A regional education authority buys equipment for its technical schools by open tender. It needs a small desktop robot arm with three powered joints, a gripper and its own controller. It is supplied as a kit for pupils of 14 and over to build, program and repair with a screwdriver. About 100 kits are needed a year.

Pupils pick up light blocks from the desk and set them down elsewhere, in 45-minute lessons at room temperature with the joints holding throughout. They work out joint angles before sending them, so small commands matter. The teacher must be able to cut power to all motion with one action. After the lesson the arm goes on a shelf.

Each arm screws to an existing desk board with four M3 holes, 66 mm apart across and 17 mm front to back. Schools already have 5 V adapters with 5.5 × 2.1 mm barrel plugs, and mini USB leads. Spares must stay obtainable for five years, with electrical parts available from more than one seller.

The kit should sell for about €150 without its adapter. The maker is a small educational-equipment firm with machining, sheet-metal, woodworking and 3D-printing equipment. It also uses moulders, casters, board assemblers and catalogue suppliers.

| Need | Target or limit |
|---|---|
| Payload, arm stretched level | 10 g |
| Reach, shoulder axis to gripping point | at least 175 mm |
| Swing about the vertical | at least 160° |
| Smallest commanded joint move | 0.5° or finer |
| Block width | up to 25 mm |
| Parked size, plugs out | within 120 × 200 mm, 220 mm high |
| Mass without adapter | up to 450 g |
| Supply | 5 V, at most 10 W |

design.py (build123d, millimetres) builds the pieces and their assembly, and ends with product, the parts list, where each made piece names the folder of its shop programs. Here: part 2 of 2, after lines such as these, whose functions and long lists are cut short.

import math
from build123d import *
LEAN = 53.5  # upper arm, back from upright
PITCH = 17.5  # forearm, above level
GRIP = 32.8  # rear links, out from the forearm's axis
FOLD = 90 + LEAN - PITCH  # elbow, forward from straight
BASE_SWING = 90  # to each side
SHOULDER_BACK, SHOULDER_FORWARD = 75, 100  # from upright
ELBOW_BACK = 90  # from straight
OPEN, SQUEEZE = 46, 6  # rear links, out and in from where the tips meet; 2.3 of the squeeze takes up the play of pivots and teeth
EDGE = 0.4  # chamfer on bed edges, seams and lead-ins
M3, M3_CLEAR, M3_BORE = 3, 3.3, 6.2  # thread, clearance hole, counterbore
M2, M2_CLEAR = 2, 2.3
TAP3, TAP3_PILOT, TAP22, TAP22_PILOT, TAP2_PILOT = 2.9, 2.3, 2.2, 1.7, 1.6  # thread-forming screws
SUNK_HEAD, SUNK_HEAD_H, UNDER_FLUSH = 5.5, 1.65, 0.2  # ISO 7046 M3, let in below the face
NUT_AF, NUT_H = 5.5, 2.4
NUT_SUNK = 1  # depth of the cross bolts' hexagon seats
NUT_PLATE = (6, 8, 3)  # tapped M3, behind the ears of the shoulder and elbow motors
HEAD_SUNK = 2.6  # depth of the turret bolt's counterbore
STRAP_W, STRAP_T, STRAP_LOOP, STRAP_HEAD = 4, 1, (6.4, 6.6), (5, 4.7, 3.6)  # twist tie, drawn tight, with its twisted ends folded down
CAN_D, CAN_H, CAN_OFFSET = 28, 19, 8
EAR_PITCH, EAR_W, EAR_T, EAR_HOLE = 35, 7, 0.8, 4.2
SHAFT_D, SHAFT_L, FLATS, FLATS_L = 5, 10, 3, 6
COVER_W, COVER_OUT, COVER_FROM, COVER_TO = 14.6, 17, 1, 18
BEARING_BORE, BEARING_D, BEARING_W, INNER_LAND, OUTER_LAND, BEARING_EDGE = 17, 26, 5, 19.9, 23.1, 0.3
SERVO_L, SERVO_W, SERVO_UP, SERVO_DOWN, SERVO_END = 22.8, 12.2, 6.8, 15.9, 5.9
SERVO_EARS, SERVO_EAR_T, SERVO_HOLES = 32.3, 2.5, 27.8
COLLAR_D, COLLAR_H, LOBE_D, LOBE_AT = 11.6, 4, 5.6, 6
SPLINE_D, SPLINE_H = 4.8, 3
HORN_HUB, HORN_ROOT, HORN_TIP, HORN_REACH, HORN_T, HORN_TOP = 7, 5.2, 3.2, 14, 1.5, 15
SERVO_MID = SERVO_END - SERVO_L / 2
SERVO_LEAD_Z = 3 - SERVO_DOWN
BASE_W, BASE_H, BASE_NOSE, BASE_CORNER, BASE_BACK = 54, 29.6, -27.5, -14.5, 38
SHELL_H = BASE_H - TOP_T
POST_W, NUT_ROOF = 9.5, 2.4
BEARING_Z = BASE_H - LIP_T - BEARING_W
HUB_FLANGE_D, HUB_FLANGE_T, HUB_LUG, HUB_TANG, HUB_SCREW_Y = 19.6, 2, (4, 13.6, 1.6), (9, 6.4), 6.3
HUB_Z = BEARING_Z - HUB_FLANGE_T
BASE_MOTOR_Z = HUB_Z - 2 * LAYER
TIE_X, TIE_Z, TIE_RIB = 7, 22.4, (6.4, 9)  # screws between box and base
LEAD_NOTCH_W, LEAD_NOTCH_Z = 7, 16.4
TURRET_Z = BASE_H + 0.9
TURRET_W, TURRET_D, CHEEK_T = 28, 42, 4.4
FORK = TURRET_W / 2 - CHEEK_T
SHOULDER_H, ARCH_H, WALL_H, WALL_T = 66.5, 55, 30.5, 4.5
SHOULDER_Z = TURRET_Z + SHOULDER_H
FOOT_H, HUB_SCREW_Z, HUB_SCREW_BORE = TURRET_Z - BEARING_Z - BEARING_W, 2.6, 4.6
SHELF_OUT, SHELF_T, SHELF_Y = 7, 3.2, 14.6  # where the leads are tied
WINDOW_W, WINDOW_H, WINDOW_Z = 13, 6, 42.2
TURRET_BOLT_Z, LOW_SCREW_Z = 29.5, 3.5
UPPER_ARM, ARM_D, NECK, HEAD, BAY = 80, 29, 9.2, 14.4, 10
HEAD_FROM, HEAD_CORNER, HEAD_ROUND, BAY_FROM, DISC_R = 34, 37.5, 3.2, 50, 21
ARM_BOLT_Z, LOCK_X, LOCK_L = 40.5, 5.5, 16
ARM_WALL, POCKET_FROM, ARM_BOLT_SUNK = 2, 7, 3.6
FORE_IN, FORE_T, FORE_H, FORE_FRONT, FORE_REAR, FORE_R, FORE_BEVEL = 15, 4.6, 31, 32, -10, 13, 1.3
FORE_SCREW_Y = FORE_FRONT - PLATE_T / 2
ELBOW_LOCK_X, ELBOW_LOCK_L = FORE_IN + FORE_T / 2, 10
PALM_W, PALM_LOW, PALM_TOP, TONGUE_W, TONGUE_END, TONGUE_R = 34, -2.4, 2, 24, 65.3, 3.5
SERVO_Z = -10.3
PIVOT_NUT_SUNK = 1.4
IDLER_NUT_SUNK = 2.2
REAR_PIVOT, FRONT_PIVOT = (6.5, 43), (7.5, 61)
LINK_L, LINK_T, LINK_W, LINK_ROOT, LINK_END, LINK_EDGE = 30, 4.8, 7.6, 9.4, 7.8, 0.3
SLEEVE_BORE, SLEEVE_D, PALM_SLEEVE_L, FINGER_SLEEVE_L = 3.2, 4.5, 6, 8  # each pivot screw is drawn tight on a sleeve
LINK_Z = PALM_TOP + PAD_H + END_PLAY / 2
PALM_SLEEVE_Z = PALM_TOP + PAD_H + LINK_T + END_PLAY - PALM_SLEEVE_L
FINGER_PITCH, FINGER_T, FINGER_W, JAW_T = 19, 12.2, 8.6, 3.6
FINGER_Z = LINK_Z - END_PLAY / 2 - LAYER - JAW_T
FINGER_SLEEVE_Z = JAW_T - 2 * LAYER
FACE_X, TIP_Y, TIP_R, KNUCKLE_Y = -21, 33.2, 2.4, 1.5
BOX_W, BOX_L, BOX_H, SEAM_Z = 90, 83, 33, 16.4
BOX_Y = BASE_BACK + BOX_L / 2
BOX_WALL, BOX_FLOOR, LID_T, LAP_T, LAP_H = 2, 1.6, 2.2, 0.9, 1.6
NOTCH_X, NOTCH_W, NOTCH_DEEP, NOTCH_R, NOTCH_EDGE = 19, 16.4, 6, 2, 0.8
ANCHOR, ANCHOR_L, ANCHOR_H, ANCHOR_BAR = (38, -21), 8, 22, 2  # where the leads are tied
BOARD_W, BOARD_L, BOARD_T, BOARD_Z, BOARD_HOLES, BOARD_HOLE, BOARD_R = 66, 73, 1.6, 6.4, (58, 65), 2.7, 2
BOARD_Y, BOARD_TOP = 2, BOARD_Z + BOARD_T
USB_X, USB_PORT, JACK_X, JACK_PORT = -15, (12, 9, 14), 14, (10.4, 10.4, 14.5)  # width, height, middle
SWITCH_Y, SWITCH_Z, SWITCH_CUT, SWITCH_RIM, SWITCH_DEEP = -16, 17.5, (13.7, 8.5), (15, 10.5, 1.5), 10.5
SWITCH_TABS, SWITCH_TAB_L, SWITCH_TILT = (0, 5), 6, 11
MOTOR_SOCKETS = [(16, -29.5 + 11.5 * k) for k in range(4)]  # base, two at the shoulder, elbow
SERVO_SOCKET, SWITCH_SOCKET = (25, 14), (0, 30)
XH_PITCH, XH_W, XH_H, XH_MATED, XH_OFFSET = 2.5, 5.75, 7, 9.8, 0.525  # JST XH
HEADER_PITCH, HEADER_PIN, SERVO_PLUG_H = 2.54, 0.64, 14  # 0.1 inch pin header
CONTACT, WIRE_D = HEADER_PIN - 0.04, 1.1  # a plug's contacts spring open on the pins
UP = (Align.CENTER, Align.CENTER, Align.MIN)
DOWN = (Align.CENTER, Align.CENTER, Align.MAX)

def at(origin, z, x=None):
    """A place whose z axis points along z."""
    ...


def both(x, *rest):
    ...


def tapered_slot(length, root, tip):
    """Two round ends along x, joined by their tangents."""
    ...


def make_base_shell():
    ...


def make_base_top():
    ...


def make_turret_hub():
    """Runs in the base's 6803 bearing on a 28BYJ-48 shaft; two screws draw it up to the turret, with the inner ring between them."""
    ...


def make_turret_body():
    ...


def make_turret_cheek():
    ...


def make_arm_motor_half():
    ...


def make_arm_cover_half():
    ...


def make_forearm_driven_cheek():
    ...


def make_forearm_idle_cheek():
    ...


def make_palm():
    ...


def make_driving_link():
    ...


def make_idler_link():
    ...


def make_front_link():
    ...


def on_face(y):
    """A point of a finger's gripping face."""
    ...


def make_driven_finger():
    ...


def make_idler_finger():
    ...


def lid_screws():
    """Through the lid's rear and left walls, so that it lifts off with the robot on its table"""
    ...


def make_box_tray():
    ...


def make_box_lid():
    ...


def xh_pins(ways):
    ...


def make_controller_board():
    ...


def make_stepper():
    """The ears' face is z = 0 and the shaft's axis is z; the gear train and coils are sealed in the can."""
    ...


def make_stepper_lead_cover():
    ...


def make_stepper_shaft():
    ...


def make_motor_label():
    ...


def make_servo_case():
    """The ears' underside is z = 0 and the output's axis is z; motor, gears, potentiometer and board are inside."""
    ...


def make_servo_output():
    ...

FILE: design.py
def make_servo_horn():
    with BuildPart() as horn:
        with BuildSketch(Plane.XY.offset(HORN_TOP)):
            add(tapered_slot(HORN_REACH, HORN_ROOT, HORN_TIP))
            with Locations((HORN_REACH - 4, 0)), GridLocations(2, 0, 5, 1):
                Circle(0.5, mode=Mode.SUBTRACT)
        extrude(amount=-HORN_T)
        with Locations((0, 0, HORN_TOP)):
            Cylinder(HORN_HUB / 2, HORN_TOP - SERVO_UP - COLLAR_H - 0.5, align=DOWN)
            Hole(M2_CLEAR / 2)
        with Locations((0, 0, SERVO_UP + COLLAR_H)):
            Cylinder(SPLINE_D / 2, SPLINE_H, align=UP, mode=Mode.SUBTRACT)
    return horn.part


def make_bearing_inner_ring():
    with BuildPart() as ring:
        Cylinder(INNER_LAND / 2, BEARING_W, align=UP)
        Hole(BEARING_BORE / 2)
    return ring.part


def make_bearing_outer_ring():  # with balls and shields
    with BuildPart() as ring:
        Cylinder(BEARING_D / 2, BEARING_W, align=UP)
        Hole(INNER_LAND / 2 + 0.05)
        with Locations((0, 0, 0), (0, 0, BEARING_W - BEARING_EDGE)):
            Cylinder(OUTER_LAND / 2, BEARING_EDGE, align=UP, mode=Mode.SUBTRACT)
    return ring.part


def sleeve(length):
    with BuildPart() as spacer:
        Cylinder(SLEEVE_D / 2, length, align=UP)
        Hole(SLEEVE_BORE / 2)
    return spacer.part


def make_pivot_sleeve():
    return sleeve(PALM_SLEEVE_L)


def make_finger_sleeve():
    return sleeve(FINGER_SLEEVE_L)


def make_cable_tie():
    """Round a bar, whose underside is z = 0, and the leads that lie on it along y."""
    with BuildPart() as tie:
        with BuildSketch(Plane.XZ):
            with Locations((0, STRAP_LOOP[1] / 2)):
                RectangleRounded(STRAP_LOOP[0] + 2 * STRAP_T, STRAP_LOOP[1] + 2 * STRAP_T, STRAP_T)
                Rectangle(*STRAP_LOOP, mode=Mode.SUBTRACT)
        extrude(amount=STRAP_W / 2, both=True)
        with Locations((0, 0, STRAP_LOOP[1])):
            Box(*STRAP_HEAD, align=UP)
        fillet(tie.faces().sort_by(Axis.Z)[-1].edges(), EDGE)
    return tie.part


def xh_socket(ways):
    """JST XH top-entry header on the board's top, with the slots that key its plug."""
    length = (ways - 1) * XH_PITCH + 4.9
    with BuildPart() as socket:
        with Locations((0, -XH_OFFSET)):
            Box(length, XH_W, XH_H, align=UP)
            with Locations((0, 0, 2)):
                Box(length - 1.6, XH_W - 1.6, XH_H, align=UP, mode=Mode.SUBTRACT)
        with Locations(*both(xh_pins(ways)[0][0], XH_W / 2 - XH_OFFSET, 3)):
            Box(1.2, 2, XH_H, align=UP, mode=Mode.SUBTRACT)
        with Locations((0, 0, 2)), Locations(*xh_pins(ways)):
            Box(HEADER_PIN, HEADER_PIN, 4, align=UP)
    return socket.part


def xh_plug(ways):
    """JST XH housing with its crimped contacts, where it sits in its header."""
    length = (ways - 1) * XH_PITCH + 3.3
    with BuildPart() as plug:
        with Locations((0, -XH_OFFSET, XH_MATED)):
            Box(length + 0.04, XH_W - 1.56, XH_MATED - 2, align=DOWN)  # its ribs grip in the shroud
            Box(length + 1.6, XH_W - 1.6, 0.8, align=DOWN)
        with Locations(*both(xh_pins(ways)[0][0], XH_W / 2 - XH_OFFSET - 0.8, XH_MATED)):
            Box(1, 1.6, XH_MATED - 3.2, align=DOWN)
        with Locations((0, 0, 2)), Locations(*xh_pins(ways)):
            Box(CONTACT, CONTACT, 4.5, align=UP, mode=Mode.SUBTRACT)
    return plug.part


def make_motor_socket():
    return xh_socket(5)


def make_motor_plug():
    return xh_plug(5)


def make_switch_socket():
    return xh_socket(2)


def make_switch_plug():
    return xh_plug(2)


def make_servo_header():
    with BuildPart() as header:
        Box(3 * HEADER_PITCH, HEADER_PITCH, HEADER_PITCH, align=UP)
        with GridLocations(HEADER_PITCH, 0, 3, 1):
            Box(HEADER_PIN, HEADER_PIN, HEADER_PITCH + 6, align=UP)
    return header.part


def make_servo_plug():
    with BuildPart() as plug:
        with Locations((0, 0, HEADER_PITCH)):
            Box(3 * HEADER_PITCH, HEADER_PITCH, SERVO_PLUG_H, align=UP)
            with GridLocations(HEADER_PITCH, 0, 3, 1):
                Box(CONTACT, CONTACT, 6.5, align=UP, mode=Mode.SUBTRACT)
    return plug.part


def make_switch_housing():
    length, width = SWITCH_CUT[0] - 0.3, SWITCH_CUT[1] - 0.3
    with BuildPart() as housing:
        Box(*SWITCH_RIM, align=UP)
        fillet(housing.edges().filter_by(Axis.Z), 1)
        Box(length, width, SWITCH_DEEP, align=DOWN)
        with BuildSketch(Plane.XZ):  # snap wedges
            Polygon((length / 2, -BOX_WALL), (length / 2, -7), (length / 2 + 0.55, -BOX_WALL), align=None)
            mirror(about=Plane.YZ)
        extrude(amount=1.8, both=True)
        with Locations((0, 0, -4.6)):
            Box(length - 2.2, width - 1.4, SWITCH_DEEP, align=UP, mode=Mode.SUBTRACT)
        with Locations(at((0, 0, SWITCH_RIM[2] / 2), (0, 1, 0))):
            Cylinder(0.65, width - 0.5, mode=Mode.SUBTRACT)
        with Locations(*[(x, 0, -SWITCH_DEEP) for x in SWITCH_TABS]):
            Box(0.8, 2.8, SWITCH_TAB_L, align=DOWN)
    return housing.part


def make_switch_rocker():
    r, rise = 5.4, 5.4 * math.tan(math.radians(SWITCH_TILT))
    with BuildPart() as rocker:
        with BuildSketch(Plane.XZ):
            Circle(r)
            Polygon((0, 1), (-r, 1 + rise), (-r, -2), (r, -2), (r, 1 + rise), align=None, mode=Mode.INTERSECT)
        extrude(amount=3.25, both=True)
        Cylinder(0.6, 7.6, rotation=(90, 0, 0))
    return rocker.part


# ---------------------------------------------------------------- screws and nuts

def cross_recess(width, depth):
    with BuildPart() as recess:
        Cone(width / 5, width / 2, depth, align=DOWN)
        with BuildSketch():
            Rectangle(width, width / 4)
            Rectangle(width / 4, width)
        extrude(amount=-depth, mode=Mode.INTERSECT)
    return recess.part


def pan_screw(d, length, tapping=False):
    head_d, head_h = {M3: (5.6, 2.4), TAP3: (5.5, 2.4), TAP22: (4.2, 1.8), M2: (3.8, 1.66) if tapping else (4, 1.6)}[d]
    point = (0.8 * d, 0.1 * d) if tapping else (0.12 * d, 0.38 * d)
    with BuildPart() as screw:
        with BuildSketch(Plane.XZ):
            with BuildLine():
                Polyline((0.28 * head_d, head_h), (0, head_h), (0, -length), (point[1], -length), (d / 2, point[0] - length), (d / 2, 0), (head_d / 2, 0), (head_d / 2, 0.45 * head_h))
                TangentArc((head_d / 2, 0.45 * head_h), (0.28 * head_d, head_h), tangent=(0, 1))
            make_face()
        revolve(axis=Axis.Z)
        with Locations((0, 0, head_h)):
            add(cross_recess(0.54 * head_d, 0.7 * head_h), mode=Mode.SUBTRACT)
    return screw.part


def sunk_screw(length):
    rim = SUNK_HEAD_H - (SUNK_HEAD - M3) / 2
    with BuildPart() as screw:
        Cylinder(M3 / 2, length, align=DOWN)
        chamfer(screw.edges().sort_by(Axis.Z)[0], 0.35)
        Cylinder(SUNK_HEAD / 2, rim, align=DOWN)
        with Locations((0, 0, -rim)):
            Cone(M3 / 2, SUNK_HEAD / 2, SUNK_HEAD_H - rim, align=DOWN)
        add(cross_recess(3.2, 1.8), mode=Mode.SUBTRACT)
    return screw.part


def make_nut():
    with BuildPart() as hexagon:
        Cylinder(NUT_AF / 2 + 0.6, NUT_H, align=UP)
        chamfer(hexagon.edges().filter_by(GeomType.CIRCLE), 0.34, 0.59, reference=hexagon.faces().filter_by(GeomType.CYLINDER)[0])
        with BuildSketch():
            RegularPolygon(NUT_AF / 2, 6, major_radius=False)
            Circle(M3 / 2, mode=Mode.SUBTRACT)
        extrude(amount=NUT_H, mode=Mode.INTERSECT)
    return hexagon.part


def make_nut_plate():
    """Lies behind a motor's ear; its corners stop against the can, so that it cannot turn with its screw."""
    with BuildPart() as plate:
        Box(*NUT_PLATE, align=UP)
        Hole(M3 / 2)
    return plate.part


# ---------------------------------------------------------------- places

TURRET = Pos(0, 0, TURRET_Z)
ARM = Pos(0, 0, SHOULDER_Z) * Rot(-LEAN, 0, 0)
FORE = ARM * Pos(0, 0, UPPER_ARM) * Rot(LEAN - PITCH, 0, 0) * Rot(0, 0, 180)
BOX = Pos(0, BOX_Y, 0)
PCB = BOX * Pos(0, BOARD_Y, BOARD_TOP)
SWITCH = BOX * at((-BOX_W / 2, SWITCH_Y, SWITCH_Z), (-1, 0, 0), (0, 0, 1))
SERVO = FORE * Pos(*REAR_PIVOT, SERVO_Z)
MOTORS = [  # base, shoulder +x, shoulder -x, elbow
    Pos(0, 0, BASE_MOTOR_Z) * Rot(0, 0, 180),
    *[at((side * TURRET_W / 2, 0, SHOULDER_Z), (-side, 0, 0), (0, -side, 0)) for side in (1, -1)],
    ARM * at((-BAY, 0, UPPER_ARM), (-1, 0, 0), (0, -1, 0))]
SHAFT_TURNS = [0, LEAN, -LEAN, -FOLD]  # each shaft's flats lie in those of its socket
MOTOR_WALLS = [CHEEK_T, CHEEK_T, HEAD - BAY]  # at the shoulder and the elbow

# The gripper's four-bar linkage, on the driven side
FINGER_REAR = Vector(REAR_PIVOT) + Vector(0, LINK_L).rotate(Axis.Z, -GRIP)
span = FINGER_REAR - Vector(FRONT_PIVOT)
FRONT_ANGLE = math.degrees(math.atan2(span.Y, span.X) + math.acos((LINK_L ** 2 + span.length ** 2 - FINGER_PITCH ** 2) / (2 * LINK_L * span.length)))
FINGER_FRONT = Vector(FRONT_PIVOT) + Vector(LINK_L, 0).rotate(Axis.Z, FRONT_ANGLE)
FINGER_ANGLE = math.degrees(math.asin((FINGER_REAR.X - FINGER_FRONT.X) / FINGER_PITCH))


def on_palm(side, point, z, turn=0):
    x, y = tuple(point)[:2]
    return FORE * Pos(side * x, y, z) * Rot(0, 0, turn)


def xyz(place, point=(0, 0, 0)):
    return [round(v, 4) for v in (place * Pos(*point)).position]


def way(place, direction):
    return [round(v, 6) for v in (place * Pos(*direction)).position - place.position]


def lead(colours, route):
    """One cable for each wire of a lead. A station is (body, place, point, heading, across, pitch): the wires lie in a row at that pitch, or in a round bunch if it is 0."""
    wires = [{"d": WIRE_D, "finish": f"{colour} plastic", "through": []} for colour in colours]
    for body, place, point, heading, across, pitch in route:
        ahead = Vector(heading).normalized()
        beside = (Vector(across) - ahead * ahead.dot(Vector(across))).normalized()
        for k, wire in enumerate(wires):
            turn = math.radians((180, 108, 252, 36, 324)[k])
            shift = beside * (k - (len(wires) - 1) / 2) * pitch if pitch else (beside * math.cos(turn) + ahead.cross(beside) * math.sin(turn)) * 0.9 * WIRE_D
            wire["through"].append([body, xyz(place, Vector(point) + shift), way(place, ahead)])
    return wires


def stacked(route, layer):
    """The same stations for a lead that lies so many rows above another."""
    return [(body, place, Vector(point) + Vector(across).cross(Vector(heading)).normalized() * layer * 1.03 * WIRE_D, heading, across, pitch)
            for body, place, point, heading, across, pitch in route]


if __name__ == "__main__":
    stepper, lead_cover, shaft = make_stepper(), make_stepper_lead_cover(), make_stepper_shaft()
    front_link, motor_socket, motor_plug = make_front_link(), make_motor_socket(), make_motor_plug()
    ear_screw, cross_bolt, lock_screw = sunk_screw(10), pan_screw(M3, 30), pan_screw(M2, LOCK_L, True)
    finger_screw, palm_screw = pan_screw(M3, 14), pan_screw(M3, 12)
    case_screw, board_screw = pan_screw(TAP3, 9.5, True), pan_screw(TAP22, 6.5, True)
    servo_screw, cheek_screw = pan_screw(M2, 8, True), pan_screw(M2, 10, True)
    base_screw, plain_nut, nut_plate, cable_tie = sunk_screw(16), make_nut(), make_nut_plate(), make_cable_tie()
    FLIP, SIDES = Rot(180, 0, 0), (1, -1)
    ears = both(EAR_PITCH / 2, -CAN_OFFSET)
    finger_pivots = [(side, pivot) for side in SIDES for pivot in (FINGER_FRONT, FINGER_REAR)]
    palm_pivots = [(1, FRONT_PIVOT), (-1, FRONT_PIVOT), (-1, REAR_PIVOT)]
    pivot_sleeve, sleeve_top = make_pivot_sleeve(), PALM_SLEEVE_Z + PALM_SLEEVE_L
    finger_sleeve, finger_seat = make_finger_sleeve(), FINGER_Z + FINGER_SLEEVE_Z

    assembly = Compound(children=[
        Pos(0, 0, 0) * make_base_shell(),  # Base shell-1
        Pos(0, 0, SHELL_H) * make_base_top(),  # Base top-1
        Pos(0, 0, BEARING_Z) * make_bearing_outer_ring(),  # Bearing outer ring-1
        Pos(0, 0, BEARING_Z) * make_bearing_inner_ring(),  # Bearing inner ring-1
        Pos(0, 0, HUB_Z) * make_turret_hub(),  # Turret hub-1
        TURRET * make_turret_body(),  # Turret body-1
        TURRET * make_turret_cheek(),  # Turret cheek-1
        ARM * make_arm_motor_half(),  # Arm motor half-1
        ARM * make_arm_cover_half(),  # Arm cover half-1
        FORE * make_forearm_driven_cheek(),  # Forearm driven cheek-1
        FORE * make_forearm_idle_cheek(),  # Forearm idle cheek-1
        FORE * make_palm(),  # Palm-1
        on_palm(1, REAR_PIVOT, LINK_Z, 90 - GRIP) * make_driving_link(),  # Driving link-1
        on_palm(-1, REAR_PIVOT, LINK_Z, 90 + GRIP) * make_idler_link(),  # Idler link-1
        *[on_palm(side, FRONT_PIVOT, LINK_Z, 90 + side * (FRONT_ANGLE - 90)) * front_link for side in SIDES],  # Front link
        on_palm(1, FINGER_FRONT, FINGER_Z, FINGER_ANGLE) * make_driven_finger(),  # Driven finger-1
        on_palm(-1, FINGER_FRONT, FINGER_Z, -FINGER_ANGLE) * make_idler_finger(),  # Idler finger-1
        BOX * make_box_tray(),  # Box tray-1
        BOX * make_box_lid(),  # Box lid-1
        PCB * Pos(0, 0, -BOARD_T) * make_controller_board(),  # Controller board-1
        *[place * stepper for place in MOTORS],  # Stepper
        *[place * lead_cover for place in MOTORS],  # Stepper lead cover
        *[place * Rot(0, 0, turn) * shaft for place, turn in zip(MOTORS, SHAFT_TURNS)],  # Stepper shaft
        MOTORS[1] * Pos(0, -CAN_OFFSET, -CAN_H) * FLIP * make_motor_label(),  # Motor label-1
        SERVO * make_servo_case(),  # Servo case-1
        SERVO * make_servo_output(),  # Servo output-1
        SERVO * Rot(0, 0, 90 - GRIP) * make_servo_horn(),  # Servo horn-1
        *[PCB * Pos(*p) * motor_socket for p in MOTOR_SOCKETS],  # Motor socket
        *[PCB * Pos(*p) * motor_plug for p in MOTOR_SOCKETS],  # Motor plug
        PCB * Pos(*SERVO_SOCKET) * make_servo_header(),  # Servo header-1
        PCB * Pos(*SERVO_SOCKET) * make_servo_plug(),  # Servo plug-1
        PCB * Pos(*SWITCH_SOCKET) * make_switch_socket(),  # Switch socket-1
        PCB * Pos(*SWITCH_SOCKET) * make_switch_plug(),  # Switch plug-1
        SWITCH * make_switch_housing(),  # Power switch-1
        SWITCH * Pos(0, 0, SWITCH_RIM[2] / 2) * Rot(0, -SWITCH_TILT, 0) * make_switch_rocker(),  # Power switch rocker-1
        *[MOTORS[0] * Pos(*ear, BASE_H - BASE_MOTOR_Z - UNDER_FLUSH) * base_screw for ear in ears],  # Base screw
        *[place * Pos(*ear, wall - UNDER_FLUSH) * ear_screw for place, wall in zip(MOTORS[1:], MOTOR_WALLS) for ear in ears],  # Ear screw
        *[place * Pos(*ear, -EAR_T) * FLIP * nut_plate for place in MOTORS[1:] for ear in ears],  # Nut plate
        *[MOTORS[0] * Pos(*ear, -EAR_T - NUT_ROOF) * FLIP * plain_nut for ear in ears],  # Nut
        TURRET * at((HEAD_SUNK - TURRET_W / 2, 0, TURRET_BOLT_Z), (-1, 0, 0)) * cross_bolt,  # Cross bolt-1
        TURRET * at((TURRET_W / 2 - NUT_SUNK, 0, TURRET_BOLT_Z), (1, 0, 0), (0, 0, 1)) * plain_nut,  # Nut-3
        ARM * at((ARM_BOLT_SUNK - HEAD, 0, ARM_BOLT_Z), (-1, 0, 0)) * cross_bolt,  # Cross bolt-2
        ARM * at((HEAD - NUT_SUNK, 0, ARM_BOLT_Z), (1, 0, 0), (0, 1, 0)) * plain_nut,  # Nut-4
        *[TURRET * Pos(0, side * HUB_SCREW_Y, HUB_SCREW_Z) * cheek_screw for side in SIDES],  # Turret hub screw
        TURRET * at((-TURRET_W / 2, 0, LOW_SCREW_Z), (-1, 0, 0)) * pan_screw(TAP3, 13, True),  # Turret screw-1
        *[ARM * Pos(side * LOCK_X, 0, -FLATS / 2 - LOCK_L) * FLIP * lock_screw for side in SIDES],  # Hub lock screw
        FORE * at((ELBOW_LOCK_X, -FLATS / 2 - ELBOW_LOCK_L, 0), (0, -1, 0)) * pan_screw(M2, ELBOW_LOCK_L, True),  # Elbow lock screw-1
        *[FORE * at((side * (FORE_IN + FORE_T), FORE_SCREW_Y, 0), (side, 0, 0)) * cheek_screw for side in SIDES],  # Cheek screw
        *[SERVO * Pos(SERVO_MID + side * SERVO_HOLES / 2, 0, 0) * FLIP * servo_screw for side in SIDES],  # Servo screw
        on_palm(1, REAR_PIVOT, LINK_Z + LINK_T) * pan_screw(M2, 8),  # Horn screw-1
        on_palm(-1, REAR_PIVOT, sleeve_top) * pan_screw(M3, 10),  # Idler screw-1
        *[on_palm(side, FRONT_PIVOT, sleeve_top) * palm_screw for side in SIDES],  # Palm screw
        *[on_palm(side, FRONT_PIVOT, PALM_LOW + PIVOT_NUT_SUNK - NUT_H) * plain_nut for side in SIDES],  # Pivot nut
        *[on_palm(side, pivot, finger_seat + FINGER_SLEEVE_L) * finger_screw for side, pivot in finger_pivots],  # Finger screw
        *[on_palm(side, pivot, FINGER_Z + PIVOT_NUT_SUNK - NUT_H, side * FINGER_ANGLE) * plain_nut for side, pivot in finger_pivots],  # Pivot nut
        on_palm(-1, REAR_PIVOT, PALM_LOW + IDLER_NUT_SUNK - NUT_H, 90) * plain_nut,  # Pivot nut-7
        *[on_palm(side, pivot, PALM_SLEEVE_Z) * pivot_sleeve for side, pivot in palm_pivots],  # Pivot sleeve
        *[on_palm(side, pivot, finger_seat) * finger_sleeve for side, pivot in finger_pivots],  # Finger sleeve
        *[at(p, (0, 1, 0)) * case_screw for p in both(TIE_X, BASE_BACK + BOX_WALL, TIE_Z)],  # Case screw
        *[BOX * p * case_screw for p in lid_screws()],  # Case screw
        *[p * cable_tie for p in (TURRET * Pos(0, SHELF_Y, WALL_H - SHELF_T), BOX * Pos(*ANCHOR, ANCHOR_H - ANCHOR_BAR))],  # Cable tie
        *[PCB * p * board_screw for p in GridLocations(*BOARD_HOLES, 2, 2)],  # Board screw
    ])

    def copies(name, *numbers):
        return [f"{name}-{n}" for n in numbers]

    def motor(n):
        return [f"Stepper-{n}", f"Stepper lead cover-{n}", f"Stepper shaft-{n}"]

    def mounted_motor(n):
        return motor(n)[:2] + copies("Ear screw", 2 * n - 3, 2 * n - 2) + copies("Nut plate", 2 * n - 3, 2 * n - 2)

    def put(names, direction, travel):
        return {"put": [names] if isinstance(names, str) else names, "from": list(direction), "travel": travel}

    def motor_steps(n, out):
        """A stepper goes onto its wall from the side out, its screws from the other."""
        return [put(motor(n), out, 25), put(copies("Ear screw", 2 * n - 3, 2 * n - 2), [-v for v in out], 15), put(copies("Nut plate", 2 * n - 3, 2 * n - 2), out, 22)]

    PX, NX, PY, NY, PZ, NZ = (1, 0, 0), (-1, 0, 0), (0, 1, 0), (0, -1, 0), (0, 0, 1), (0, 0, -1)
    ABOVE, BELOW, BEHIND, TAIL = way(FORE, PZ), way(FORE, NZ), way(FORE, NY), way(ARM, NZ)
    STEPPER = "small geared stepper 28BYJ-48, 5 V, 0.25 A, 1:64, can 28 mm, shaft 5 mm, lead 350 mm"
    PULL_IN, PULL_OUT = 0.034, 0.08  # N m
    SG90 = "hobby servo SG90 micro 9 g, 4.8 V, 0.7 A, with potentiometer, 0.15 N m, lead 400 mm"
    ROCKER = "miniature snap-in rocker switch KCD11, single pole, 3 A"
    PRINTED = {  # a stepper that holds its load runs at 50 to 60 C, so base, turret, arm and cheeks are PETG
        "PETG": ["Base shell", "Base top", "Turret hub", "Turret body", "Turret cheek", "Arm motor half", "Arm cover half", "Forearm driven cheek", "Forearm idle cheek"],
        "PLA": ["Palm", "Driving link", "Idler link", "Front link", "Driven finger", "Idler finger", "Box tray", "Box lid"]}
    hinge = lambda name, on, moves, place, axis, limits: {"name": name, "type": "hinge", "on": on, "moves": moves, "at": xyz(place), "axis": list(axis), "range": limits}

    # Supply: a 5 V, 3 A adapter on the barrel socket J1, through the resettable fuse F1 (holds 2 A, trips by 3.5 A).
    #   Q1 blocks a reversed plug and Q2 opens at about 6 V, so a wrong adapter of 9 or 12 V draws about 10 mA and nothing warms up.
    # Logic rail, 4.5 V, 0.05 A: through a Schottky diode, or from the host's USB lead, to the Nano module A1.
    # Motor rail, 4.8 V, 1.2 A at work and 1.6 A with the servo stalled: through the rocker switch, which is the stop (switch lead, soldered to its tabs, to J7).
    #   base stepper, 0.25 A: driver U1, outputs A0-A3, base lead to J2
    #   shoulder steppers, 0.25 A each: drivers U2 and U3, outputs D6-D9 in mirrored order, shoulder leads to J3 and J4
    #   elbow stepper, 0.25 A: driver U4, outputs D2-D5, elbow lead through the arm's hub to J5
    #   gripper servo, 0.7 A at stall, with its own potentiometer: pulses from D10, servo lead outside the arm to J6
    #   stop: input D12 reads the motor rail, and the lamp shows it. When it falls the controller ends its program and drops every output,
    #     so nothing moves when the rocker is closed again.
    # Homing, on the host's command after each start or stop: elbow, shoulder and base in turn step slowly against their stops, where the motors slip.
    HERE, ROW = Location(), 1.1 * WIRE_D
    PHASES = ["#b81c1c", "#e8701a", "#e8c21a", "#e58aa0", "#1d3fb0"]  # red for +5 V, orange, yellow, pink, blue
    lead_exit = (0, -CAN_OFFSET - COVER_OUT, -4.5)

    RUN = ANCHOR_H + 1.6 * WIRE_D  # height of the leads under the lid

    def into_plug(socket, dx, dy):
        """A lead's last two stations: it comes in from dx, dy beside its socket."""
        x, y = socket[0], socket[1] - XH_OFFSET
        return [("base", PCB, (x + dx, y + dy, RUN + 0.7 - BOARD_TOP), (-dx, -dy, 0), PY, 0), ("base", PCB, (x, y, XH_MATED), NZ, NX, XH_PITCH)]

    # The moving leads are tied to the tray's anchor, and the steppers' also to the turret's shelf: nothing slides in the notch or pulls on a plug.
    # Their slack hangs outside, behind the turret
    #   steppers: 92 mm from shelf to notch, of which the base's swing takes 80; the elbow's 50 mm from hub to shelf, of which the shoulder takes 45
    #   servo: 295 mm from case to notch, of which the turned arm takes up to 285, with the shoulder forward and the elbow back
    # The leads are cut before their plugs are crimped on: base 50, shoulders 205, elbow 315, servo 370.
    through_anchor = [("base", BOX, (ANCHOR[0], ANCHOR[1] + y, RUN), PY, NX, ROW) for y in (-2.5, 2.5)]
    trunk = [
        *[("turret", TURRET, (0, y, WALL_H + 1.6 * WIRE_D), PY, PX, ROW) for y in (SHELF_Y - 2.5, TURRET_D / 2)],
        ("turret", HERE, (-12, 33, 61.5), (-1, 0.25, -0.2), PY, ROW),
        ("base", HERE, (-25, 35, 53.5), NZ, PY, ROW),
        ("base", HERE, (-15, 34, 46.5), (1, -0.05, -0.1), PY, ROW),
        ("base", HERE, (6, 33, 42.5), (1, 0.1, -0.45), PY, ROW),
        ("base", HERE, (NOTCH_X - 2, BASE_BACK + 0.8, 33.2), (0.35, 0.6, -0.85), (-0.9, 0.45, 0), ROW),
        ("base", HERE, (NOTCH_X + 3, BASE_BACK + 7.5, RUN + 2), (0.75, 0.55, -0.35), (-0.6, 0.8, 0), ROW),
        ("base", HERE, (NOTCH_X + 11, BASE_BACK + 10.5, RUN), (1, 0.35, 0), PY, ROW), *through_anchor]
    base_lead = lead(PHASES, [
        ("base", MOTORS[0], lead_exit, NY, PX, ROW),
        ("base", HERE, (0, BASE_BACK + 1, LEAD_NOTCH_Z + 3), (0, 1, 0.3), NX, ROW),
        ("base", PCB, (MOTOR_SOCKETS[0][0] - 10, MOTOR_SOCKETS[0][1] - 3, RUN + 2.5 - BOARD_TOP), (1, 0.9, 0.1), (-0.7, 0.7, 0), ROW),
        ("base", PCB, (MOTOR_SOCKETS[0][0], MOTOR_SOCKETS[0][1] - XH_OFFSET, XH_MATED), NZ, NX, XH_PITCH)])
    shoulder_leads = [wire for n, side, layer in ((1, 1, 0), (2, -1, 1)) for wire in lead(PHASES, [
        ("turret", MOTORS[n], (0, -CAN_OFFSET - COVER_OUT + 1.3, -COVER_FROM), PZ, NX, ROW),
        ("turret", TURRET, (side * (FORK - 0.5), 0, WINDOW_Z), (-side, 0, 0), (0, side, 0), ROW),
        ("turret", TURRET, (side * 2.2, 4.5, WALL_H + 6.5 + 2 * layer), (-0.35 * side, 0.8, -0.6), (0.8, 0.6 * side, 0), ROW),
        *stacked(trunk, layer), *into_plug(MOTOR_SOCKETS[3 - n], 12, 5 * layer)])]
    elbow_lead = lead(PHASES, [
        ("upper arm", MOTORS[3], lead_exit, NY, NX, ROW),
        ("upper arm", ARM, (-4, 3, BAY_FROM - 2), (0.3, 0.7, -1), PX, 0),
        ("upper arm", ARM, (-1.5, 7.5, ARM_BOLT_Z - 1), (0.2, 0, -1), PX, 0),
        ("upper arm", ARM, (0, 0, 16), NZ, PX, 0),
        ("upper arm", ARM, (0, -1.5, -9), NZ, PX, 0),
        ("upper arm", ARM, (0, 1, -ARM_D / 2 - 2), (0, 0.8, -0.8), PX, 0),
        ("turret", TURRET, (6.5, -13, WINDOW_Z - 3), (0.15, 0.1, -1), PX, 0),
        ("turret", TURRET, (5, -7.5, WALL_H + 0.5), (-0.5, 1, 0), PX, 0),
        ("turret", TURRET, (0.8, 1, WALL_H + 2.6), (-0.2, 1, 0), PX, ROW), *stacked(trunk, -1),
        ("base", BOX, (ANCHOR[0], -3, RUN + 1), PY, NX, ROW), *into_plug(MOTOR_SOCKETS[3], 12, 0)])
    servo_lead = lead(["#f0a020", "#c02418", "#3a1c14"], [  # pulse, +5 V, ground
        ("forearm", SERVO, (SERVO_END, 0, SERVO_LEAD_Z), PX, NY, ROW),
        ("forearm", HERE, (-16.5, 15.5, 131.5), (-0.1, -0.5, -1), PY, ROW),
        ("forearm", HERE, (-9, 11, 127.2), (1, -0.2, -0.05), PY, ROW),
        ("upper arm", HERE, (2, 9.6, 126.5), (1, 0, -0.15), PY, ROW),
        ("upper arm", HERE, (17.5, 15.5, 114.4), (0.4, 0.35, -0.85), (0.6, 0.8, 0), ROW),
        *[("turret", HERE, point, heading, (0.5, 0.85, 0), ROW) for point, heading in (
            ((20.8, 20.5, 97), (0, 0.3, -1)), ((9, 28, 87.5), (-0.85, 0.5, -0.05)), ((-48, 61.5, 85), (-0.85, 0.5, -0.05)),
            ((-53.5, 64.5, 78.5), NZ), ((-48, 61.5, 72.5), (0.85, -0.5, 0.05)), ((14, 29, 77), (0.9, -0.4, -0.05)))],
        ("turret", HERE, (23, 26.5, 67), (0.1, 0.2, -1), (0.8, 0.6, 0), ROW),
        ("base", HERE, (24, 30.2, 51), (0.05, 0.27, -1), PX, ROW),
        ("base", HERE, (NOTCH_X + 5.6, BASE_BACK + 2, 32), (0, 1, -1), PX, ROW),
        ("base", HERE, (NOTCH_X + 11, BASE_BACK + 9.5, RUN + 3.5), (1, 0.6, -0.2), NY, ROW),
        *[(*station[:4], PX, ROW) for station in stacked(through_anchor, -2)],
        ("base", BOX, (ANCHOR[0] - 1, 0, RUN + 4.5), PY, PX, ROW),
        ("base", PCB, (SERVO_SOCKET[0] + 1.5, SERVO_SOCKET[1] - 5.5, RUN + 5.7 - BOARD_TOP), (-0.45, 1, 0), PX, ROW),
        ("base", PCB, (*SERVO_SOCKET, HEADER_PITCH + SERVO_PLUG_H), NZ, PX, HEADER_PITCH)])
    switch_lead = lead(["#b81c1c", "#b81c1c"], [
        ("base", SWITCH, (sum(SWITCH_TABS) / 2, 0, -SWITCH_DEEP - SWITCH_TAB_L), NZ, NX, SWITCH_TABS[1]),
        ("base", PCB, (USB_X, -6, RUN - BOARD_TOP), (0.5, 1, 0.1), PX, ROW),
        ("base", PCB, (SWITCH_SOCKET[0] - 1, SWITCH_SOCKET[1] - 7, RUN - BOARD_TOP), (0.3, 1, 0), PX, ROW),
        ("base", PCB, (SWITCH_SOCKET[0], SWITCH_SOCKET[1] - XH_OFFSET, XH_MATED), NZ, PX, XH_PITCH)])

    product = {
        "name": "ARE-A1 desktop robot arm with gripper",
        "yearly": 100,
        "pieces": {
            **{name: {"folder": name.lower().replace(" ", "_"), "material": filament, "finish": "#eef028 plastic"}
               for filament, names in PRINTED.items() for name in names},
            "Controller board": {"folder": "controller_board", "material": "FR4", "finish": "green plastic"},
            "Nut plate": {"folder": "nut_plate", "material": "brass", "finish": "brass",
                          "threads": [{"male": False, "d": M3, "pitch": 0.5, "from": [0, 0, 0], "to": [0, 0, NUT_PLATE[2]]}]},
            "Stepper": {"bought": STEPPER, "material": "zinc steel", "finish": "zinc steel", "grams": 34},
            "Stepper lead cover": {"bought": STEPPER, "material": "ABS", "finish": "#1c62b8 plastic", "grams": 1},
            "Stepper shaft": {"bought": STEPPER, "material": "brass", "finish": "brass", "grams": 2},
            "Motor label": {"bought": "round self-adhesive paper label 23 mm", "material": "card", "finish": "#e4ded6 plastic", "grams": 0.05},
            "Servo case": {"bought": SG90, "material": "PC", "finish": "#141c6e plastic", "grams": 8.2},
            "Servo output": {"bought": SG90, "material": "acetal (POM)", "finish": "white plastic", "grams": 0.4,
                             "threads": [{"male": False, "d": M2, "pitch": 0.4, "from": [0, 0, SERVO_UP + COLLAR_H + SPLINE_H], "to": [0, 0, SERVO_UP + COLLAR_H + SPLINE_H - 6]}]},
            "Servo horn": {"bought": SG90, "material": "PA6", "finish": "white plastic", "grams": 0.4},
            "Bearing outer ring": {"bought": "BEARING 6803"},
            "Bearing inner ring": {"bought": "BEARING 6803"},
            "Pivot sleeve": {"bought": "brass round spacer M3 x 6, plain, bore 3.2, outside 4.5", "material": "brass", "finish": "brass", "grams": 0.4},
            "Finger sleeve": {"bought": "brass round spacer M3 x 8, plain, bore 3.2, outside 4.5", "material": "brass", "finish": "brass", "grams": 0.53},
            "Cable tie": {"bought": "twist tie 4 mm wide, plastic strip with a thin wire core, from the reel, cut to 60 mm", "material": "PA6", "finish": "black plastic", "grams": 0.2, "flexible": True},
            "Motor socket": {"bought": "JST XH header B5B-XH-A, 5-way, keyed, 3 A", "material": "PA6", "finish": "white plastic", "grams": 0.5},
            "Motor plug": {"bought": "JST XH plug XHP-5, 5-way, keyed, 3 A", "material": "PA6", "finish": "white plastic", "grams": 0.5},
            "Switch socket": {"bought": "JST XH header B2B-XH-A, 2-way, keyed, 3 A", "material": "PA6", "finish": "white plastic", "grams": 0.3},
            "Switch plug": {"bought": "JST XH plug XHP-2, 2-way, keyed, 3 A", "material": "PA6", "finish": "white plastic", "grams": 0.2},
            "Servo header": {"bought": "servo pin strip, 3-way, 2.54 mm, 3 A", "material": "PA6", "finish": "black plastic", "grams": 0.2},
            "Servo plug": {"bought": "servo plug JR, 3-way, 2.54 mm pitch, 3 A", "material": "PA6", "finish": "black plastic", "grams": 0.4},
            "Power switch": {"bought": ROCKER, "material": "PA6", "finish": "black plastic", "grams": 1.4},
            "Power switch rocker": {"bought": ROCKER, "material": "PA6", "finish": "black plastic", "grams": 0.5},
            **{name: {"bought": f"countersunk cross-recess screw ISO 7046 M3x{length}", "material": "steel", "finish": "zinc steel", "grams": grams,
                      "threads": [{"male": True, "d": M3, "pitch": 0.5, "from": [0, 0, -SUNK_HEAD_H], "to": [0, 0, -length]}]}
               for name, length, grams in (("Ear screw", 10, 0.6), ("Base screw", 16, 0.85))},
            **{name: {"bought": size, "finish": "zinc steel"} for name, size in {
                "Nut": "ISO4032 M3", "Pivot nut": "ISO4032 M3", "Cross bolt": "ISO7045 M3x30", "Turret screw": "TAPPING 2.9x13", "Turret hub screw": "TAPPING 2x10",
                "Hub lock screw": "TAPPING 2x16", "Elbow lock screw": "TAPPING 2x10", "Horn screw": "ISO7045 M2x8",
                "Idler screw": "ISO7045 M3x10", "Palm screw": "ISO7045 M3x12", "Finger screw": "ISO7045 M3x14",
                "Cheek screw": "TAPPING 2x10", "Servo screw": "TAPPING 2x8", "Case screw": "TAPPING 2.9x9.5", "Board screw": "TAPPING 2.2x6.5"}.items()}},
        "bodies": {
            "base": ["Base shell-1"],
            "turret": ["Turret body-1", "Turret cheek-1", "Stepper shaft-1", *mounted_motor(2), *mounted_motor(3), "Motor label-1", "Cross bolt-1", "Nut-3", "Turret screw-1",
                       "Turret hub-1", "Bearing inner ring-1", *copies("Turret hub screw", 1, 2), "Cable tie-1"],
            "upper arm": ["Arm motor half-1", "Arm cover half-1", *copies("Stepper shaft", 2, 3), *mounted_motor(4), "Cross bolt-2", "Nut-4", *copies("Hub lock screw", 1, 2)],
            "forearm": ["Palm-1", "Forearm driven cheek-1", "Forearm idle cheek-1", "Stepper shaft-4", "Elbow lock screw-1", *copies("Cheek screw", 1, 2), "Servo case-1",
                        *copies("Servo screw", 1, 2), "Idler screw-1", *copies("Palm screw", 1, 2), *copies("Pivot nut", 1, 2, 7), *copies("Pivot sleeve", 1, 2, 3)],
            "driving link": ["Driving link-1", "Servo output-1", "Servo horn-1", "Horn screw-1"],
            "idler link": ["Idler link-1"],
            "driven front link": ["Front link-1"],
            "idler front link": ["Front link-2"],
            "driven finger": ["Driven finger-1", *copies("Finger screw", 1, 2), *copies("Pivot nut", 3, 4), *copies("Finger sleeve", 1, 2)],
            "idler finger": ["Idler finger-1", *copies("Finger screw", 3, 4), *copies("Pivot nut", 5, 6), *copies("Finger sleeve", 3, 4)],
            "rocker": ["Power switch rocker-1"]},
        "joins": [
            ["Motor label-1", "Stepper-2", "glue"],
            ["Cable tie-1", "Turret body-1", "tie"], ["Cable tie-2", "Box tray-1", "tie"],
            ["Power switch-1", "Box tray-1", "snap"],
            *[[socket, "Controller board-1", "solder"] for socket in (*copies("Motor socket", 1, 2, 3, 4), "Switch socket-1", "Servo header-1")],
            # The plugs are pushed in by hand, held by their ribs and contact springs, and pull out again
            *[[f"Motor plug-{n}", f"Motor socket-{n}", "press"] for n in (1, 2, 3, 4)],
            ["Switch plug-1", "Switch socket-1", "press"],
            ["Servo plug-1", "Servo header-1", "press"]],
        "joints": [  # the arm's three ranges end on stops; inside them the controller keeps the fingers off base, box and table
            hinge("base", "base", "turret", TURRET, PZ, [-BASE_SWING, BASE_SWING]),
            hinge("shoulder", "turret", "upper arm", ARM, PX, [LEAN - SHOULDER_BACK, LEAN + SHOULDER_FORWARD]),
            hinge("elbow", "upper arm", "forearm", FORE, NX, [0, FOLD + ELBOW_BACK]),
            hinge("gripper", "forearm", "driving link", on_palm(1, REAR_PIVOT, LINK_Z), BELOW, [-SQUEEZE, OPEN]),
            {"name": "idler gear", "type": "hinge", "on": "forearm", "moves": "idler link", "at": xyz(on_palm(-1, REAR_PIVOT, LINK_Z)), "axis": BELOW},
            *[{"name": f"{name} {part}", "type": "hinge", "on": on, "moves": f"{name} {part}", "at": xyz(on_palm(side, pivot, LINK_Z)), "axis": BELOW}
              for side, name, rear in ((1, "driven", "driving link"), (-1, "idler", "idler link"))
              for part, on, pivot in (("front link", "forearm", FRONT_PIVOT), ("finger", rear, FINGER_REAR))],
            {**hinge("power switch", "base", "rocker", SWITCH * Pos(0, 0, SWITCH_RIM[2] / 2), way(SWITCH, PY), [0, 2 * SWITCH_TILT]), "holds_by": ["Power switch-1", "Power switch rocker-1"]}],
        "stops": [{"joint": joint, "at": end, "between": pair} for joint, ends, pair in (
            ("base", (-BASE_SWING, BASE_SWING), ["Turret hub-1", "Base shell-1"]),
            ("shoulder", (LEAN - SHOULDER_BACK, LEAN + SHOULDER_FORWARD), ["Arm cover half-1", "Turret body-1"]),
            ("elbow", (0, FOLD + ELBOW_BACK), ["Forearm driven cheek-1", "Arm motor half-1"])) for end in ends],
        "loops": [{"between": [f"{name} front link", f"{name} finger"], "at": xyz(on_palm(side, FINGER_FRONT, LINK_Z)), "axis": BELOW} for side, name in ((1, "driven"), (-1, "idler"))],
        "couples": [{"follows": "idler gear", "drive": "gripper", "ratio": -1, "between": ["Idler link-1", "Driving link-1"]}],
        # A stepper's rated torque is its data sheet's pull-in at 120 steps/s; its peak is what sellers give for slow full steps.
        # The speed is for light poses and for lowering: the controller lifts at 20 deg/s (114 steps/s) where a joint needs over two thirds of its rated torque.
        # Level with its payload the arm asks 0.13 N m of the shoulder and 0.04 of the elbow: over rated, under peak.
        "drives": [
            {"joint": "base", "by": ["Stepper-1", "Stepper shaft-1"], "rated": PULL_IN, "peak": PULL_OUT, "speed": 72},
            {"joint": "shoulder", "by": ["Stepper-2", "Stepper shaft-2"], "rated": 2 * PULL_IN, "peak": 2 * PULL_OUT, "speed": 72},  # half of this comes from Stepper-3, which faces it
            {"joint": "elbow", "by": ["Stepper-4", "Stepper shaft-4"], "rated": PULL_IN, "peak": PULL_OUT, "speed": 72},
            {"joint": "gripper", "by": ["Servo case-1", "Servo output-1"], "rated": 0.05, "peak": 0.15, "speed": 500}],
        "tools": [{"on": "Driven finger-1", "at": xyz(on_palm(1, FINGER_FRONT, FINGER_Z, FINGER_ANGLE), (*on_face(TIP_Y - 4), FINGER_T / 2)), "payload_kg": 0.01}],  # the load is held between both fingers
        "cables": base_lead + shoulder_leads + elbow_lead + servo_lead + switch_lead,
        "order": [  # the leads are laid as their shells close; lock screws are only started until the shaft is in
            {"put": ["Base shell-1"]},
            put("Nut-1", PX, 8), put("Nut-2", NX, 8),
            {"group": "slewing top", "steps": [{"put": ["Base top-1"]}, put(["Bearing outer ring-1", "Bearing inner ring-1"], NZ, 10), put("Turret hub-1", NZ, 15)]},
            put(motor(1), PZ, 25), put("@slewing top", PZ, 15), put(copies("Base screw", 1, 2), PZ, 20),
            put("Box tray-1", PY, 10), put(copies("Case screw", 1, 2), PY, 12),
            {"group": "board", "steps": [{"put": ["Controller board-1"]}, put([*copies("Motor socket", 1, 2, 3, 4), "Switch socket-1", "Servo header-1"], PZ, 10)]},
            put("@board", PZ, 25), put(copies("Board screw", 1, 2, 3, 4), PZ, 25), put(["Power switch-1", "Power switch rocker-1"], NX, 20),
            {"group": "upper arm", "steps": [
                {"put": ["Arm motor half-1"]}, *motor_steps(4, PX), put("Arm cover half-1", PX, 15), put("Nut-4", PX, 8), put("Cross bolt-2", NX, 35)]},
            {"group": "loose cheek", "steps": [{"put": ["Turret cheek-1"]}, *motor_steps(3, NX)]},
            {"group": "turret", "steps": [{"put": ["Turret body-1"]}, *motor_steps(2, PX), put("Motor label-1", PX, 5)]},
            put("@turret", PZ, 15), put(copies("Turret hub screw", 1, 2), PZ, 30), put("@upper arm", NX, 30), put("@loose cheek", NX, 20),
            # The turret's cross bolt is only snugged, to 0.05 N m, before the lock screws are set: drawn harder, it closes the fork on the arm's hub.
            put("Nut-3", PX, 8), put(["Cross bolt-1", "Turret screw-1"], NX, 35), put(copies("Hub lock screw", 1, 2), TAIL, 20),
            {"put": ["Cable tie-1"], "in_place": "tied"},
            {"group": "horn link", "steps": [{"put": ["Driving link-1"]}, put("Servo horn-1", BELOW, 6)]},
            {"group": "gripper", "steps": [
                {"put": ["Palm-1"]}, put(copies("Pivot sleeve", 1, 2, 3), ABOVE, 10), put(["Idler link-1", *copies("Front link", 1, 2)], ABOVE, 15),
                put(copies("Pivot nut", 1, 2, 7), BELOW, 10), put(["Idler screw-1", *copies("Palm screw", 1, 2)], ABOVE, 15),
                put(["Servo case-1", "Servo output-1"], BELOW, 20), put(copies("Servo screw", 1, 2), BELOW, 20), put("@horn link", ABOVE, 15), put("Horn screw-1", ABOVE, 15),
                put("Driven finger-1", way(FORE, (1, 1, 0)), 30), put(copies("Finger sleeve", 1, 2), ABOVE, 12),
                put(copies("Pivot nut", 3, 4), BELOW, 8), put(copies("Finger screw", 1, 2), ABOVE, 20),
                put("Idler finger-1", way(FORE, (-1, 1, 0)), 30), put(copies("Finger sleeve", 3, 4), ABOVE, 12),
                put(copies("Pivot nut", 5, 6), BELOW, 8), put(copies("Finger screw", 3, 4), ABOVE, 20),
                put("Forearm idle cheek-1", PX, 10), put("Cheek screw-2", PX, 15)]},
            put("@gripper", PX, 45), put("Forearm driven cheek-1", NX, 10), put("Cheek screw-1", NX, 15), put("Elbow lock screw-1", BEHIND, 15),
            put([*copies("Motor plug", 1, 2, 3, 4), "Switch plug-1", "Servo plug-1"], PZ, 15),
            {"put": ["Cable tie-2"], "in_place": "tied"}, put("Box lid-1", PZ, 20), put("Case screw-3", PY, 15), put("Case screw-4", NX, 15)],
        "show": [
            {"move": {"base": -30, "shoulder": 60, "elbow": 25, "gripper": OPEN}, "seconds": 1.3},
            {"move": {"shoulder": 121, "elbow": 10}, "seconds": 1.3},
            {"move": {"gripper": 12}, "seconds": 0.3},
            {"move": {"shoulder": 104, "elbow": 0}, "seconds": 1.2},
            {"move": {"base": 35}, "seconds": 1.4},
            {"move": {"shoulder": 121, "elbow": 10}, "seconds": 0.6},
            {"move": {"gripper": OPEN}, "seconds": 0.3},
            {"move": {"shoulder": 107, "elbow": 0}, "seconds": 0.9}],
        "spec": {"grams": 390, "volts": 5, "watts": 10},
    }
